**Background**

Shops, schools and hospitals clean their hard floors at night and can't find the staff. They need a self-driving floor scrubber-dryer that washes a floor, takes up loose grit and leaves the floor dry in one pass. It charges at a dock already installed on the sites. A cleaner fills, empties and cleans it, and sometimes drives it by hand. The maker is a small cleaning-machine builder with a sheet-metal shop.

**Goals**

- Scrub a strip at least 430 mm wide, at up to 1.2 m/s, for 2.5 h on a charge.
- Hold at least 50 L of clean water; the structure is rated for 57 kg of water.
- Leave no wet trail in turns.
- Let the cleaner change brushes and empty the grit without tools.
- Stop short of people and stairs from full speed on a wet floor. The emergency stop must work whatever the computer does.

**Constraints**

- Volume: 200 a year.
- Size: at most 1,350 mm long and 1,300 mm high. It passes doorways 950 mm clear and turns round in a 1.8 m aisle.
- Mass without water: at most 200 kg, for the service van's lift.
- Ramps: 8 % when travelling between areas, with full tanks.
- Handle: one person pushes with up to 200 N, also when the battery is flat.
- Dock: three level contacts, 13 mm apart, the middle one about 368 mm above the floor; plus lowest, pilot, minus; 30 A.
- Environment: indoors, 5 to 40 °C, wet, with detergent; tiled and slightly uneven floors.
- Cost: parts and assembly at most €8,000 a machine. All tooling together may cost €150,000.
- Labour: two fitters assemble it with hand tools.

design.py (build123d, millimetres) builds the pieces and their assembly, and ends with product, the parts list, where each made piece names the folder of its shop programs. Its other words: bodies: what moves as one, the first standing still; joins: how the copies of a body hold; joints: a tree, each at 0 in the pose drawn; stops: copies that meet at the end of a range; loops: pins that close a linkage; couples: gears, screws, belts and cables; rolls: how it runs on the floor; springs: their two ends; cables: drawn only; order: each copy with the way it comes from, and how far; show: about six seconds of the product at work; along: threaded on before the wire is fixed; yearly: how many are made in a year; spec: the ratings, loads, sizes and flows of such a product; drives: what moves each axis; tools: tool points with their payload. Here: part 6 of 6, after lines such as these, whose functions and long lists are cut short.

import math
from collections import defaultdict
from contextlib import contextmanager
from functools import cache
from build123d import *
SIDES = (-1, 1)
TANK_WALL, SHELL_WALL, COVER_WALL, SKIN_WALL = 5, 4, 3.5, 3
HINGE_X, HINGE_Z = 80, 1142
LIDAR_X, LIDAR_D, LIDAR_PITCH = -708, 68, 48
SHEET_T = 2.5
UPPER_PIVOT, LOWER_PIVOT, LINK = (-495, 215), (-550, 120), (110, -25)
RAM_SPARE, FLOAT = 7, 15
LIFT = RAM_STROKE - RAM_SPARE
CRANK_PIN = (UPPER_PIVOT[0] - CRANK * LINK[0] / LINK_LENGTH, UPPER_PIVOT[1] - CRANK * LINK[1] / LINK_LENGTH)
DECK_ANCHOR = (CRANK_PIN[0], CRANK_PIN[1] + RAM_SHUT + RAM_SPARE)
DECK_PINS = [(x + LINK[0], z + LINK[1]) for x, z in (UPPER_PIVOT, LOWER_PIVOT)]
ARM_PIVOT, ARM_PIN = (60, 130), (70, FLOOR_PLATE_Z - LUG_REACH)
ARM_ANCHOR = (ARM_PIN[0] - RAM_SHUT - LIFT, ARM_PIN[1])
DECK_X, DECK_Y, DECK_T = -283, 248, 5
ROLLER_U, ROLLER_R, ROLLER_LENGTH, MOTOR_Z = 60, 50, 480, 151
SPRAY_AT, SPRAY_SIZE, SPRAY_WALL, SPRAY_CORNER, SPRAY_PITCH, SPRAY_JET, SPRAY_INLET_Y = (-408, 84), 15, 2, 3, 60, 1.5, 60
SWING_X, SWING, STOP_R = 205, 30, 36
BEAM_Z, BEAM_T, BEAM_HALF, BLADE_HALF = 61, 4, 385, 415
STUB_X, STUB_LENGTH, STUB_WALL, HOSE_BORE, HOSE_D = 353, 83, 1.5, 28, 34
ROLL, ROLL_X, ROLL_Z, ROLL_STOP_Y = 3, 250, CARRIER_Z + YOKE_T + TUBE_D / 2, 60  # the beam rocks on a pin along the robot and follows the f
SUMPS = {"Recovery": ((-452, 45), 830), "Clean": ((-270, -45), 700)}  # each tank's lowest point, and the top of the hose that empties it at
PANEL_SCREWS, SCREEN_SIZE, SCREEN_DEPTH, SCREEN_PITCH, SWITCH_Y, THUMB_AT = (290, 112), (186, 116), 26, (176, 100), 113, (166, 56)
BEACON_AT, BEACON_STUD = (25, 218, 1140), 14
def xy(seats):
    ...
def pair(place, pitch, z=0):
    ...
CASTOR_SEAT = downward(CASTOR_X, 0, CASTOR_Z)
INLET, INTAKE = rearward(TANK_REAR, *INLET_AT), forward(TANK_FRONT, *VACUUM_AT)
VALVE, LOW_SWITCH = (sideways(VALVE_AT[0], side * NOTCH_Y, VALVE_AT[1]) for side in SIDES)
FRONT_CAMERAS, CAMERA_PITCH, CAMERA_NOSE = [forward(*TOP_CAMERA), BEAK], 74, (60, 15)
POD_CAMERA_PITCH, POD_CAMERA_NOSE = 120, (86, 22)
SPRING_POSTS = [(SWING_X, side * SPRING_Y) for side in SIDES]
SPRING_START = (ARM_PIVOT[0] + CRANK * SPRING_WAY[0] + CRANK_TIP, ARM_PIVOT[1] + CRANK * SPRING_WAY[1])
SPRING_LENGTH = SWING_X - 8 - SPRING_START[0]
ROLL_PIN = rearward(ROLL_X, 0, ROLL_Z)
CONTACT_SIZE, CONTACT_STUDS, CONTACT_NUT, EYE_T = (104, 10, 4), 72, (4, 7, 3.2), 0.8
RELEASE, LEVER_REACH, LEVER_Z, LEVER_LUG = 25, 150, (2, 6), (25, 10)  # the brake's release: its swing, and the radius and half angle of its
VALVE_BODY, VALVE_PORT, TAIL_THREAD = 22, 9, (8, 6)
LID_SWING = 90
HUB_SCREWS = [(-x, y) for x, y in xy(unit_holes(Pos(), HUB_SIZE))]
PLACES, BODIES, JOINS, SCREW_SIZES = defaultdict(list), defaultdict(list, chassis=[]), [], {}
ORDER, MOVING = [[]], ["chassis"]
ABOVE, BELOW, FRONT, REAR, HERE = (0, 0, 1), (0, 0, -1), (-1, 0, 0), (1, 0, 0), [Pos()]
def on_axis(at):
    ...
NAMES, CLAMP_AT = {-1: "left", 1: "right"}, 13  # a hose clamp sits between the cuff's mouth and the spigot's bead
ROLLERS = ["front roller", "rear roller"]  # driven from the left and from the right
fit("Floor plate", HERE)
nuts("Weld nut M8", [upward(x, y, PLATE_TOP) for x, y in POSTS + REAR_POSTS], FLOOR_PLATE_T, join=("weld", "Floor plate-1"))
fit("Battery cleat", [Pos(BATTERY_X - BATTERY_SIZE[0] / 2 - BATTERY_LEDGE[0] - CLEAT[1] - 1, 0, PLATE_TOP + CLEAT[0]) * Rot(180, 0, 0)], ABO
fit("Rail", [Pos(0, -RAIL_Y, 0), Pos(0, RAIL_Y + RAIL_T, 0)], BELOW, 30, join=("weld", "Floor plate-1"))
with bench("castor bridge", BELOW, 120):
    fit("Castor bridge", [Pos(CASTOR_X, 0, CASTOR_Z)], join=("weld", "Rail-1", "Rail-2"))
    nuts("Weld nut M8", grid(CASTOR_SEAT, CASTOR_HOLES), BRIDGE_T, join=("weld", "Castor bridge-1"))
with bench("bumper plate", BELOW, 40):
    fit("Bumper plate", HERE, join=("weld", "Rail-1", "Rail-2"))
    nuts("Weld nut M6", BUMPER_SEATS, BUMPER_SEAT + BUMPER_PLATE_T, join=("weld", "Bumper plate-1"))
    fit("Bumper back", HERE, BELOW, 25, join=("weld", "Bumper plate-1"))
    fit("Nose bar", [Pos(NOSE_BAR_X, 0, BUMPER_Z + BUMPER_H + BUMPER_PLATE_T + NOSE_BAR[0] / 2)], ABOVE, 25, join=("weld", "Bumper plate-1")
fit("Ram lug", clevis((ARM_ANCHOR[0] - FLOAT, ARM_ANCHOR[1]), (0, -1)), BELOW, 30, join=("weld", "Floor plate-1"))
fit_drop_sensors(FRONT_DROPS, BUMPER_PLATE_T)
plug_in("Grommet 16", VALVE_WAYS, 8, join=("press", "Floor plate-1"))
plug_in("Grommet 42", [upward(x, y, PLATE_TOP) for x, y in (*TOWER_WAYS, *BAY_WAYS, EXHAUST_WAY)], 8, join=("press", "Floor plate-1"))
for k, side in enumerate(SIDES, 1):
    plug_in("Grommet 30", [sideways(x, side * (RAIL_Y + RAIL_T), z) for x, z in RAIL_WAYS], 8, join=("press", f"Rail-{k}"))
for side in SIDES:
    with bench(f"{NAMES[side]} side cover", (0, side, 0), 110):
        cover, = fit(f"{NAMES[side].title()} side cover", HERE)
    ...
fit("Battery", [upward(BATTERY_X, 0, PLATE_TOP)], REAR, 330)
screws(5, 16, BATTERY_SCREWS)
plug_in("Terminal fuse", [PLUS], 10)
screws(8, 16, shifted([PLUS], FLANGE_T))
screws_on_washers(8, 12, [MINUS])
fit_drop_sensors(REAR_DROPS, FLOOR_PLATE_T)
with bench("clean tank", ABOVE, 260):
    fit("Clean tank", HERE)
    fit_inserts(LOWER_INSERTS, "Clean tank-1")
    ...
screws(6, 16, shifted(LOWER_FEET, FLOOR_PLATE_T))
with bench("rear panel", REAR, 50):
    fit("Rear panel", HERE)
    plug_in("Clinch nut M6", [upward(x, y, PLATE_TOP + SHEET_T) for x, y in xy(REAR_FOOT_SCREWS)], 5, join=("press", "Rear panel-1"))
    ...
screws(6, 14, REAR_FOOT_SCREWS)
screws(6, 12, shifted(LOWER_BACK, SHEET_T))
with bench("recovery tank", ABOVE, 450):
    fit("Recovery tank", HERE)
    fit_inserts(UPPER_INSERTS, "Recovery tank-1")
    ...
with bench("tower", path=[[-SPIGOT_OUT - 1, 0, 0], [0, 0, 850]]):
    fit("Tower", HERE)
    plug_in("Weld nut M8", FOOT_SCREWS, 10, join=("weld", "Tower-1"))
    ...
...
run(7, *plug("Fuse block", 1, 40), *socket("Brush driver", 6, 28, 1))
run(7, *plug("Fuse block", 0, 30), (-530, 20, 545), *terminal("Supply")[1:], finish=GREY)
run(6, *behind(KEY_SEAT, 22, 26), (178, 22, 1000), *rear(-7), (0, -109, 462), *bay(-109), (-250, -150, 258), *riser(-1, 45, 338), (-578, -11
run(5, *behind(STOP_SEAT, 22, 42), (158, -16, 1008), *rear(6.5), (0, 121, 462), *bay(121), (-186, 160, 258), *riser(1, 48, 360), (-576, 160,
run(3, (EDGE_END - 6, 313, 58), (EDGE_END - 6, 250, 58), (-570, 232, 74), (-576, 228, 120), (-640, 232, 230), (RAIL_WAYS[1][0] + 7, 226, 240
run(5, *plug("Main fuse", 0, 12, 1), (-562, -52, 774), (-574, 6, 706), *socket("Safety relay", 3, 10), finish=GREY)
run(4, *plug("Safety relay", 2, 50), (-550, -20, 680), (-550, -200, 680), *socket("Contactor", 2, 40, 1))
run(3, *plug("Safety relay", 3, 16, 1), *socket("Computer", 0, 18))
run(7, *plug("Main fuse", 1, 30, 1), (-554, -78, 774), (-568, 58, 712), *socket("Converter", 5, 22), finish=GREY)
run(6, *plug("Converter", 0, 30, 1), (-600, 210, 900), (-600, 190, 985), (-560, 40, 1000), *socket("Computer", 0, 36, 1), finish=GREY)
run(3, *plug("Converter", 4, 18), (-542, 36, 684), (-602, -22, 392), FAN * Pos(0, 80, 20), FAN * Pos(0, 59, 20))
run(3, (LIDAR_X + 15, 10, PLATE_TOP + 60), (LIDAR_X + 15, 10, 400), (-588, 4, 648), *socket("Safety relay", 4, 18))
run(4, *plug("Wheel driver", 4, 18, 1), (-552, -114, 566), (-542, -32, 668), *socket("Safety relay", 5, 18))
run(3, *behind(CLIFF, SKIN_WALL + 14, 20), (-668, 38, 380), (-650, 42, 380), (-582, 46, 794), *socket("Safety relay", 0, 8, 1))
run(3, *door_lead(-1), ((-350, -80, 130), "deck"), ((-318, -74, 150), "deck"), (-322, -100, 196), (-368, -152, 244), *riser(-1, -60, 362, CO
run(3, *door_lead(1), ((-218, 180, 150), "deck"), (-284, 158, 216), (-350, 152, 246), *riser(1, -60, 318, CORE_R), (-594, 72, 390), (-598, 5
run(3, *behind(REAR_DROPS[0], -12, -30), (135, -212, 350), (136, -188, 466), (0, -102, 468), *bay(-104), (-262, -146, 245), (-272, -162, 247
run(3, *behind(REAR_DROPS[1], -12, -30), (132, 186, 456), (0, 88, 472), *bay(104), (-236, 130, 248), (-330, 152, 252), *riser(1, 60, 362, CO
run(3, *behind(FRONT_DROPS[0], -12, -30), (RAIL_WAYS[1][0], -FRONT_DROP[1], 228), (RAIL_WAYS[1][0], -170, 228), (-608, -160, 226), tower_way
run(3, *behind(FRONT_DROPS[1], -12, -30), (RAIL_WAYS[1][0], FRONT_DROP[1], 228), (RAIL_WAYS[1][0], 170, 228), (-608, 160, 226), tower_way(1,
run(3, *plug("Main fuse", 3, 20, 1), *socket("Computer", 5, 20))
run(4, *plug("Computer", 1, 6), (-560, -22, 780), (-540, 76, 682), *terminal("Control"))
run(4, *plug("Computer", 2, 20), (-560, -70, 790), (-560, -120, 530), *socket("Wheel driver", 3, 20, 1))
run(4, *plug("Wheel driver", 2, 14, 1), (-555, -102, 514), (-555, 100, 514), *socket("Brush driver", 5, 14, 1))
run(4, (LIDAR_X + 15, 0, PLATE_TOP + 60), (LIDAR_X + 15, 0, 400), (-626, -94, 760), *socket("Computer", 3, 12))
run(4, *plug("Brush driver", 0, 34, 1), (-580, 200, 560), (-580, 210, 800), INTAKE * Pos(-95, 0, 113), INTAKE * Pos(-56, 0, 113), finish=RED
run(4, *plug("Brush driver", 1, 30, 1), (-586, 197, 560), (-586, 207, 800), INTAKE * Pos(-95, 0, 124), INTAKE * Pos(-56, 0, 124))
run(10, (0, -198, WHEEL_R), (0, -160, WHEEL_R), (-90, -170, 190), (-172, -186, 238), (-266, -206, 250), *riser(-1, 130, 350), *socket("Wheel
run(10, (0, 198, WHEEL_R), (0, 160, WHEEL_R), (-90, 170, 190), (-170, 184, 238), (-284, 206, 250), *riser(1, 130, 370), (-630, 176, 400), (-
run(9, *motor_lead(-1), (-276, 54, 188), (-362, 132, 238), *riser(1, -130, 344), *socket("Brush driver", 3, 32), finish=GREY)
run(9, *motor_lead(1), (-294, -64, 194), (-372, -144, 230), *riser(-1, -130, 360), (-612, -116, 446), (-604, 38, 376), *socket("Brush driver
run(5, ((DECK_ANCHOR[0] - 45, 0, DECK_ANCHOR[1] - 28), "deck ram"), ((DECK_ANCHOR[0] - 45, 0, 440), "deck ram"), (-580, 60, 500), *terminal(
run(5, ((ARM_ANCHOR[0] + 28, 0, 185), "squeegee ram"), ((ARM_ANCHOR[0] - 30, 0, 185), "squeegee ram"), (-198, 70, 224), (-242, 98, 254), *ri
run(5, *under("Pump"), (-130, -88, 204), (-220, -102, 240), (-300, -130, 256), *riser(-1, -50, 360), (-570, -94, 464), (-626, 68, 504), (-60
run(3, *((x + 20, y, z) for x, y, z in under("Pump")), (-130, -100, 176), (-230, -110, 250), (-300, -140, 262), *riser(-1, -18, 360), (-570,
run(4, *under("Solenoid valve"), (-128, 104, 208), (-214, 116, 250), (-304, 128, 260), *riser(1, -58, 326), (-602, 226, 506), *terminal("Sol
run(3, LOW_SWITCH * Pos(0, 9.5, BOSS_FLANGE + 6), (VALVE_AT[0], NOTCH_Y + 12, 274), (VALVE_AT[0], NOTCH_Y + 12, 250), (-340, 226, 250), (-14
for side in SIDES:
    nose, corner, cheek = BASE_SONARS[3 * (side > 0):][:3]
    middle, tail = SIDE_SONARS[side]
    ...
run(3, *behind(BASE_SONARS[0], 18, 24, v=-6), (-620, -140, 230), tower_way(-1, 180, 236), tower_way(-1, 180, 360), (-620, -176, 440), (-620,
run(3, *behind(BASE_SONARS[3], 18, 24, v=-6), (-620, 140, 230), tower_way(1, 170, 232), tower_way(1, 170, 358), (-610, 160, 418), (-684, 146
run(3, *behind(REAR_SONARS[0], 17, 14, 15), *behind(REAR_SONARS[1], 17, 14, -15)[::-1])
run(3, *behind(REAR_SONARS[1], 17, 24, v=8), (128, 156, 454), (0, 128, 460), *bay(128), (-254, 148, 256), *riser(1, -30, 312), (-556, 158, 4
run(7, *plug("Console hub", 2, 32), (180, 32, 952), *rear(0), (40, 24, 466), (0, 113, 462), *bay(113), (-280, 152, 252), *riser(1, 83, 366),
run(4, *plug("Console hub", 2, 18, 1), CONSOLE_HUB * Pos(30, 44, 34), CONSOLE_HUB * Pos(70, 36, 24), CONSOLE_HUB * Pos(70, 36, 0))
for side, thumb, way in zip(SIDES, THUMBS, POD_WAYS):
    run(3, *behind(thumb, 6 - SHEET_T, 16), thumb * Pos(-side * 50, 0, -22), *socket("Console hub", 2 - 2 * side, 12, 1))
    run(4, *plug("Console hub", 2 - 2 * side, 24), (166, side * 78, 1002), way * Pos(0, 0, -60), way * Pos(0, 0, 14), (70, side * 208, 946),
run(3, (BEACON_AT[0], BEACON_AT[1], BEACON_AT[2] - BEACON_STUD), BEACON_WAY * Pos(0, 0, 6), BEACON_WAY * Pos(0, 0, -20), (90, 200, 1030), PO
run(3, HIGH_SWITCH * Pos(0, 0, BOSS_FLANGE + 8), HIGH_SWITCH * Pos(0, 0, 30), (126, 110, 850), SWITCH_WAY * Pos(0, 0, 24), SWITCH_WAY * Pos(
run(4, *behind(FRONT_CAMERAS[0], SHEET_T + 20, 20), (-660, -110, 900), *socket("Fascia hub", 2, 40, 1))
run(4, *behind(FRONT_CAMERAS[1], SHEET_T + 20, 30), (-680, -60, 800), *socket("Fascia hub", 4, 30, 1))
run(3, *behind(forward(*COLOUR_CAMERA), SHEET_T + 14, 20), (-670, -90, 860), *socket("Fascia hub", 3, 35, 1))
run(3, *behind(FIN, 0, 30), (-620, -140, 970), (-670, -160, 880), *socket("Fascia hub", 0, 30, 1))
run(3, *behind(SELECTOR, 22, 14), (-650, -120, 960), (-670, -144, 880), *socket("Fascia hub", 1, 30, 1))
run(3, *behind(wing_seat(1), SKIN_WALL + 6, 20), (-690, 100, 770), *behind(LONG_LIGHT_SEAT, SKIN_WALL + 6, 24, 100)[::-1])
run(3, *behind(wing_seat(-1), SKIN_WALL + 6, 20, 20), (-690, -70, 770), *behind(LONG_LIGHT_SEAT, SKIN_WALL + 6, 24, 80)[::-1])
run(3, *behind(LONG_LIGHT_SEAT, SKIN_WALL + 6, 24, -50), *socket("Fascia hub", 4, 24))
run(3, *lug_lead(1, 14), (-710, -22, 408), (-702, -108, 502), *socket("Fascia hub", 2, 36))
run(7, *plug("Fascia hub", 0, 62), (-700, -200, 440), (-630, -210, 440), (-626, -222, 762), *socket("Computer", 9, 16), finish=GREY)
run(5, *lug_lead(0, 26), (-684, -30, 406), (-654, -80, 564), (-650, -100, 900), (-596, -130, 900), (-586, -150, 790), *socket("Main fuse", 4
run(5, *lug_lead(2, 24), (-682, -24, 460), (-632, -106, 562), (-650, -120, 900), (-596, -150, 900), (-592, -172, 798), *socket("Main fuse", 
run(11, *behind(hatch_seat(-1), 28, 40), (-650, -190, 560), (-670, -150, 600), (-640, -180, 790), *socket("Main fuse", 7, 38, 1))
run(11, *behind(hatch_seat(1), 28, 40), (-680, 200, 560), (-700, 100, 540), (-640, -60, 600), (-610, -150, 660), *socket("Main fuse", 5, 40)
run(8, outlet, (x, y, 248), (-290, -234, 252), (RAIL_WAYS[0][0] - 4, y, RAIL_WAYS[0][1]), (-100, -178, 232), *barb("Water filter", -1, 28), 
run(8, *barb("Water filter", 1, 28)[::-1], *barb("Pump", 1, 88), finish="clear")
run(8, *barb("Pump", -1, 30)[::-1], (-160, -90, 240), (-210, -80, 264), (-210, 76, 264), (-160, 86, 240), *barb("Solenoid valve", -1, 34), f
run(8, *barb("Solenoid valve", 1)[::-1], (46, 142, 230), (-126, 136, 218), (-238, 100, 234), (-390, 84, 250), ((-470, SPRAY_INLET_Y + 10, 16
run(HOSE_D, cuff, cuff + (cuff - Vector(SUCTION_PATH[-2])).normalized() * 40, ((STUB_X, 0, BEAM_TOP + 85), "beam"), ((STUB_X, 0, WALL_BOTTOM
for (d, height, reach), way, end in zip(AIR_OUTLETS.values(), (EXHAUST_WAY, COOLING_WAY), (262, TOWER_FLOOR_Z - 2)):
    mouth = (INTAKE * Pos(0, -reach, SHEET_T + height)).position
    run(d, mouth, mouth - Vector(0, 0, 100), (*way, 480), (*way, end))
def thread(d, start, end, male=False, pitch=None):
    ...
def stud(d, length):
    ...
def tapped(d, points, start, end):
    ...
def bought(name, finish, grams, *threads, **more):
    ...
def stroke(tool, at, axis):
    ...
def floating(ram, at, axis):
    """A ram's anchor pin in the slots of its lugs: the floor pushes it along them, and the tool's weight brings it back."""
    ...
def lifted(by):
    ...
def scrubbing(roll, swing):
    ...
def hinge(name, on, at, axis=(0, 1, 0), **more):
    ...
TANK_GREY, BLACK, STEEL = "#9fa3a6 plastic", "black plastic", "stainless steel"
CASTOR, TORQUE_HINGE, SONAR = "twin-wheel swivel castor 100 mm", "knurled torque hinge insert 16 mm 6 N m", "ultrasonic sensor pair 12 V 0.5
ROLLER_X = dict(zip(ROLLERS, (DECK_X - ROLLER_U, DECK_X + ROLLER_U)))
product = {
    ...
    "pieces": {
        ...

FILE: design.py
        "Brush driver": bought("three-channel DC motor driver 24 V 3 x 30 A", "aluminium", 650),
        "Computer": bought("fanless computer 12 V 40 W with inertial unit and CAN", "aluminium", 1600),
        **{name: bought("USB hub with switched outputs and inputs, 12 V 2 W", BLACK, 110) for name in ("Fascia hub", "Console hub")},
        "Fan": bought("filter fan 120 mm 12 V 6 W, 150 m3/h", BLACK, 260),
        "Vacuum motor": bought("two-stage bypass vacuum motor 24 V 400 W with ducted cooling air", "zinc steel", 2300),
        "Water filter": bought("in-line water strainer, 6 mm barbs", "white plastic", 120),
        "Pump": bought("diaphragm pump 24 V 20 W with speed input, 0.3 to 1.2 L/min", BLACK, 600),
        "Solenoid valve": bought("solenoid water valve 24 V 5 W", BLACK, 150),
        "Ball valve": bought("angle ball valve M12 with sealing ring and M8 outlet", TANK_GREY, 26, stud(12, 12), thread(TAIL_THREAD[0], (0, -VALVE_BODY / 2, VALVE_PORT), (0, TAIL_THREAD[1] + 1 - VALVE_BODY / 2, VALVE_PORT))),
        "Valve tail": bought("screw-in hose tail M8 with sealing ring, 6 mm", STEEL, 5, stud(*TAIL_THREAD)),
        "Level switch": bought("optical level switch M12 12 V with sealing ring", "white plastic", 20, stud(12, 12)),
        "Hose tail": bought("weld-on hose tail 6 mm", STEEL, 6, material="stainless steel 304"),
        "Filler cap": bought("vented snap-in tank cap 44 mm", BLACK, 20),
        "Spigot": bought("spin-weld hose spigot 28 mm", TANK_GREY, 10, material="HDPE"),
        "Inlet spigot": bought("long spin-weld hose spigot 28 mm", TANK_GREY, 13, material="HDPE"),
        "Drain spigot": bought("flush spin-weld hose spigot 28 mm", TANK_GREY, 9, material="HDPE"),
        "Sump elbow": bought("flush spin-weld hose elbow 28 mm, 90 degrees", TANK_GREY, 16, material="HDPE"),
        "Float cage": bought("ball float shut-off with cage, 28 mm", "white plastic", 110, material="PP"),
        "Debris basket": bought("push-on debris basket, 28 mm", "white plastic", 160, material="PP"),
        "Motor gasket": bought("sealing sleeve 28 x 36 x 8", "black rubber", 4, material="rubber EPDM"),
        "Lid seal": bought("foam edge seal", "black rubber", 40, material="foam"),
        "Roof seal": bought("closed-cell foam tape 12 x 3", "black rubber", 4, material="foam"),
        "Drain hose": bought("corrugated drain hose 28 mm with pinch cuff", "black rubber", 240, material="rubber EPDM"),
        **{f"{tank} sump hose": bought("drain hose 28 mm with cuffs", "black rubber", grams, material="rubber EPDM") for tank, grams in zip(SUMPS, (350, 260))},
        "Drain cap": bought("tethered drain plug", "black rubber", 20, material="rubber EPDM"),
        "Suction hose": bought("ribbed suction hose 28 mm", "white plastic", 190, material="TPU"),
        "Hose clamp": bought("worm-drive hose clamp 25-40 mm", STEEL, 18),
        "Hole plug": bought("snap-in plug for a 12 mm hole", TANK_GREY, 1, material="PP"),
        "Spirit level": bought("stick-on spirit level 36 x 14", "#e9edc8 plastic", 3, material="ABS"),
        "Hinge barrel": bought(TORQUE_HINGE, STEEL, 45),
        "Hinge shaft": bought(TORQUE_HINGE, STEEL, 35),
        "Sonar": bought(SONAR, "white plastic", 30),
        "Sonar face": bought(SONAR, BLACK, 1),
        "Marker": bought("LED marker lamp 12 V 1 W", "white plastic", 12),
        "Long light": bought("LED light bar 240 mm 12 V 3 W", "white plastic", 45),
        "Short light": bought("LED light bar 84 mm 12 V 1 W", "white plastic", 20),
        "Depth camera": bought("USB depth camera 5 V 2 W", BLACK, 70, *tapped(3, xy(pair(Pos(), CAMERA_PITCH)), -SHEET_T, -SHEET_T - 8)),
        "Pod camera": bought("wide USB depth camera 5 V 3 W", BLACK, 120, *tapped(3, xy(pair(Pos(), POD_CAMERA_PITCH)), -SKIN_WALL, -SKIN_WALL - 8)),
        "Colour camera": bought("USB colour camera 5 V 1 W", BLACK, 15),
        "Cliff sensor": bought("time-of-flight cliff sensor 24 V 0.5 W with switching output", BLACK, 12),
        "Drop sensor": bought("optical distance switch M12 24 V 0.5 W, 400 mm", STEEL, 25, thread(12, (0, 0, 0), (0, 0, -18), True, 1)),
        "Door switch": bought("coded magnetic safety switch 24 V, two channels, IP67", BLACK, 14),
        "Door magnet": bought("coded magnet 14 x 10 for a safety switch", BLACK, 5, material="ABS"),
        "Safety edge": bought("safety edge switch strip 24 V with end resistor", "black rubber", 90, material="rubber EPDM"),
        "Lidar": bought("2D lidar 12 V 4 W with two protective-field outputs", BLACK, 190, *tapped(5, [(0, side * LIDAR_PITCH / 2) for side in SIDES], 0, 10)),
        "Antenna": bought("fin antenna 4G and Wi-Fi with USB modem 5 V 3 W", BLACK, 90, *tapped(4, [(0, -22), (0, 22)], 0, 8)),
        "Selector": bought("selector switch 22 mm 12 V", BLACK, 40, stud(22, 22)),
        "Stop button": bought("emergency stop button 22 mm 24 V 6 A", "red plastic", 50, stud(22, 22)),
        "Key switch": bought("key switch 22 mm 24 V 10 A, off, on and reset", BLACK, 50, stud(22, 22)),
        "Screen": bought("touchscreen 7 inch 12 V 5 W", BLACK, 450, *tapped(4, HUB_SCREWS, -SCREEN_DEPTH, 8 - SCREEN_DEPTH)),
        "Thumb switch": bought("thumb switch 12 V", "#2fb4d8 plastic", 20, stud(6, 6)),
        "Charge socket": bought("capped charging socket 22 mm 30 V 30 A with pilot contact and a plug behind", BLACK, 60, stud(22, 28)),
        "Dock contact": bought("charging contact bar 30 A, black nickel plated", "blackened steel", 38, *(thread(4, (x, 0, 0), (x, 0, -12), True) for x, _ in xy(pair(Pos(), CONTACT_STUDS)))),
        "Beacon": bought("LED beacon 12 V 3 W", "orange plastic", 70, stud(22, BEACON_STUD)),
    },
    "bodies": BODIES,
    "joins": JOINS,
    "joints": [
        *(hinge(f"{NAMES[side]} wheel", "chassis", axle.position) for side, axle in AXLES.items()),
        *(hinge(f"{NAMES[side]} brake release", "chassis", AXLES[side].position, range=[0, RELEASE], holds_by=[f"Brake lever-{k}", f"Hub stator-{k}"]) for k, side in enumerate(SIDES, 1)),
        hinge("castor", "chassis", CASTOR_SEAT.position, ABOVE),
        hinge("castor wheels", "castor", on_axis(CASTOR_AXLE)),
        floating("deck ram", DECK_ANCHOR, BELOW),
        stroke("deck", CRANK_PIN, BELOW),
        hinge("deck arm", "chassis", on_axis(UPPER_PIVOT)),
        hinge("deck stay", "chassis", on_axis(LOWER_PIVOT)),
        hinge("deck", "deck arm", on_axis(DECK_PINS[0])),
        *(hinge(roller, "deck", (x, 0, ROLLER_R)) for roller, x in ROLLER_X.items()),
        *(hinge(f"{roller} motor", "deck", (DECK_X, side * DECK_Y, MOTOR_Z)) for roller, side in zip(ROLLERS, SIDES)),
        floating("squeegee ram", ARM_ANCHOR, FRONT),
        stroke("squeegee", ARM_PIN, FRONT),
        hinge("squeegee arm", "chassis", on_axis(ARM_PIVOT)),
        hinge("squeegee", "squeegee arm", (SWING_X, 0, BOSS_Z), ABOVE, range=[-SWING, SWING]),
        hinge("beam", "squeegee", ROLL_PIN.position, REAR, range=[-ROLL, ROLL], holds_by="load", after={"squeegee lift": LIFT, "squeegee ram.slide": 0}),
        *(hinge(f"{NAMES[side]} guard wheel", "beam", place.position, ABOVE) for side, place in GUARD_SEATS.items()),
        *(hinge(f"{NAMES[side]} support wheel", "beam", place.position) for side, place in SUPPORT_SEATS.items()),
        hinge("lid", "chassis", (HINGE_X, 0, HINGE_Z), range=[0, LID_SWING], holds_by=["Hinge barrel-1", "Hinge shaft-1"]),
    ],
    "loops": [{"between": bodies, "at": on_axis(at), "axis": [0, 1, 0]} for bodies, at in ((["deck rod", "deck arm"], CRANK_PIN), (["deck stay", "deck"], DECK_PINS[1]), (["squeegee rod", "squeegee arm"], ARM_PIN))],
    "couples": [{"follows": f"{roller} motor", "drive": roller, "between": [f"Motor pulley-{k}", f"Roller pulley-{k}"], "belt": f"Belt-{k}"} for k, roller in enumerate(ROLLERS, 1)],
    "springs": [{"copy": f"Centring spring-{k}", "from": ["squeegee arm", [SPRING_START[0], y, SPRING_START[1]]], "to": ["squeegee", [SPRING_START[0] + SPRING_LENGTH, y, SPRING_START[1]]]} for k, (_, y) in enumerate(SPRING_POSTS, 1)],
    "stops": [
        *({"joint": joint, "at": at, "between": pieces} for joint, pieces in (("deck ram.slide", ["Clevis pin-1", "Ram lug-3"]), ("squeegee ram.slide", ["Clevis pin-2", "Ram lug-1"])) for at in (0, FLOAT)),
        {"joint": "squeegee", "at": -SWING, "between": ["Swing stop-1", "Arm cheek-1"]},
        {"joint": "squeegee", "at": SWING, "between": ["Swing stop-2", "Arm cheek-2"]},
        *({"joint": "beam", "at": side * ROLL, "between": ["Beam carrier-1", f"Roll stop-{k}"]} for k, side in enumerate(SIDES, 1)),
        *({"joint": f"{NAMES[side]} brake release", "at": at, "between": [f"Brake lever-{k}", f"Hub stator-{k}"]} for k, side in enumerate(SIDES, 1) for at in (0, RELEASE)),
        {"joint": "lid", "at": LID_SWING, "between": ["Hinge bar-1", "Hinge angle-1"]},
    ],
    # A ram's "brake" is its self-locking screw, and the vacuum motor's fan turns inside its bought case, with no joint
    "drives": [
        *({"joint": f"{NAMES[side]} wheel", "by": [f"Hub stator-{k}", f"Hub rotor-{k}"], "rated": 18, "peak": 45, "speed": 690, "brake": True} for k, side in enumerate(SIDES, 1)),
        *({"joint": roller, "by": [f"Brush motor-{k}", f"Motor shaft-{k}"], "rated": 2.6, "peak": 6, "speed": 5250} for k, roller in enumerate(ROLLERS, 1)),
        *({"joint": lift, "by": [f"Ram case-{k}", f"Ram rod-{k}"], "rated": 750, "peak": 900, "speed": 10, "brake": True} for k, lift in enumerate(("deck lift", "squeegee lift"), 1)),
    ],
    "rolls": {"along": list(FRONT), "wheels": [["left wheel", "Tyre-1"], ["right wheel", "Tyre-2"], ["castor wheels", "Castor wheels-1"]]},
    "tools": [{"on": "Clean tank-1", "at": [-110, 0, 510], "payload_kg": 57}],

    #   25.6 V battery rail, 16 mm2: battery, 100 A fuse on its plus post, isolator on the rear panel, distribution unit with the 80 A main fuse, contactor.
    #   Charging, 30 A: each socket by 2 x 4 mm2 and a pilot, the dock's bars by 6 mm2; each has its own input, fuse and diode in the distribution unit. A pilot tells the computer, which then holds the drives.
    #   25.6 V drive rail behind the contactor, 64 A rated and 130 A for a second, 16 mm2 to the fuse block: wheel driver 50 A and brush driver 60 A, 10 mm2 each; relay board 10 A, 2 x 1.5 mm2.
    #   25.6 V keyed rail, 10 A, 1.5 mm2: distribution unit, key switch, and back; from there converter and safety relay. It carries 5.2 A at 22.4 V. With the key out nothing draws current.
    #   12 V rail, 12.5 A, 1.5 mm2, from the converter, with 91 W on it: fan and computer, and through its ports lidar, sensor buses and both hubs.
    # Stopping is the safety relay's work, whatever the computer does
    #   The stop button, an open deck door or a missing heartbeat of the computer drops the contactor: the drives are dead and the wheels' spring brakes close until the key is turned to reset.
    #   The lidar's protective field, 750 ahead of the bumper, and the cliff sensor, 590 ahead of the castor, stop the wheels through the driver's safe-stop inputs: from 1.2 m/s on a wet floor the machine stands within 550.
    #   So do the safety edge and the drop sensors. The contactor stays in, and while one of these is tripped the relay lets the wheels only back away from it, at 0.3 m/s at most, which it watches on the encoders.
    #   With the field muted, at the dock or a wall, it allows 0.08 m/s, which the safety edge's 6 of travel takes up.
    #   Without power, a lever behind each wheel releases its brake and the machine is pushed; deck and squeegee float in their slots and slide along.
    # Loads
    #   Hub motors, 10 A and 26 A peak, with their encoders and brakes: wheel driver, one hybrid cable each (3 x 2.5 mm2 and signals) through the hollow axle.
    #   Brush motors, 12 A and 28 A peak, and vacuum motor, 17 A: brush driver, 2 x 2.5 mm2 each (the vacuum motor's as two single cores).
    #   Both rams, 2.5 A, pump, 0.8 A, and solenoid valve, 0.2 A: relay board, one two-core cable each; the computer's outputs reach it by the control cable.
    #   Both drivers and the battery's management: CAN to the computer. Lidar, low level switch, the pump's speed input, the safety relay's state and heartbeat: one cable each to the computer.
    #   Stop button, safety edge, both door switches, the lidar's field outputs, cliff sensor, four drop sensors and wheel driver: one cable each to the safety relay.
    #   Ultrasonic sensors and markers: three buses to the computer, left, right and rear.
    #   Front cameras, antenna, selector, light bars and the dock's pilot: fascia hub, and from there one loom to the computer.
    #   Screen, pod cameras, beacon, high level switch and thumb switches: console hub, and from there one loom to the computer.
    "cables": CABLES,
    "order": ORDER[0],
    "show": [
        {"move": scrubbing(350, 14), "seconds": 1.5},
        {"move": scrubbing(700, -14), "seconds": 1.5},
        {"move": {**lifted(LIFT), "squeegee": 0}, "seconds": 1},
        {"move": {"roll": 0, "castor": 180}, "seconds": 1.2},
        {"move": {"lid": 75}, "seconds": 0.8},
        {"move": {"lid": 0, **lifted(0)}, "seconds": 1},
    ],
    "spec": {
        "grams": 170000, "volts": 25.6, "run_hours": 2.5,
        "loads": [{"on": "Clean tank-1", "newtons": 580, "way": list(BELOW)}, {"on": "Recovery tank-1", "newtons": 580, "way": list(BELOW)}, {"on": "Console-1", "newtons": 200, "way": list(FRONT)}],
        "flows": [{"of": "water", "bar": 2, "in": list((VALVE * Pos(0, 0, -6)).position), "out": [SPRAY_AT[0], SPRAY_PITCH / 2, SPRAY_AT[1] - (SPRAY_SIZE - SPRAY_WALL) / 2], "bore": SPRAY_JET},
                  {"of": "air", "bar": 0.1, "in": [STUB_X, 0, BEAM_Z], "out": list((INTAKE * Pos(0, 0, 8)).position), "bore": 22}],
    },
}
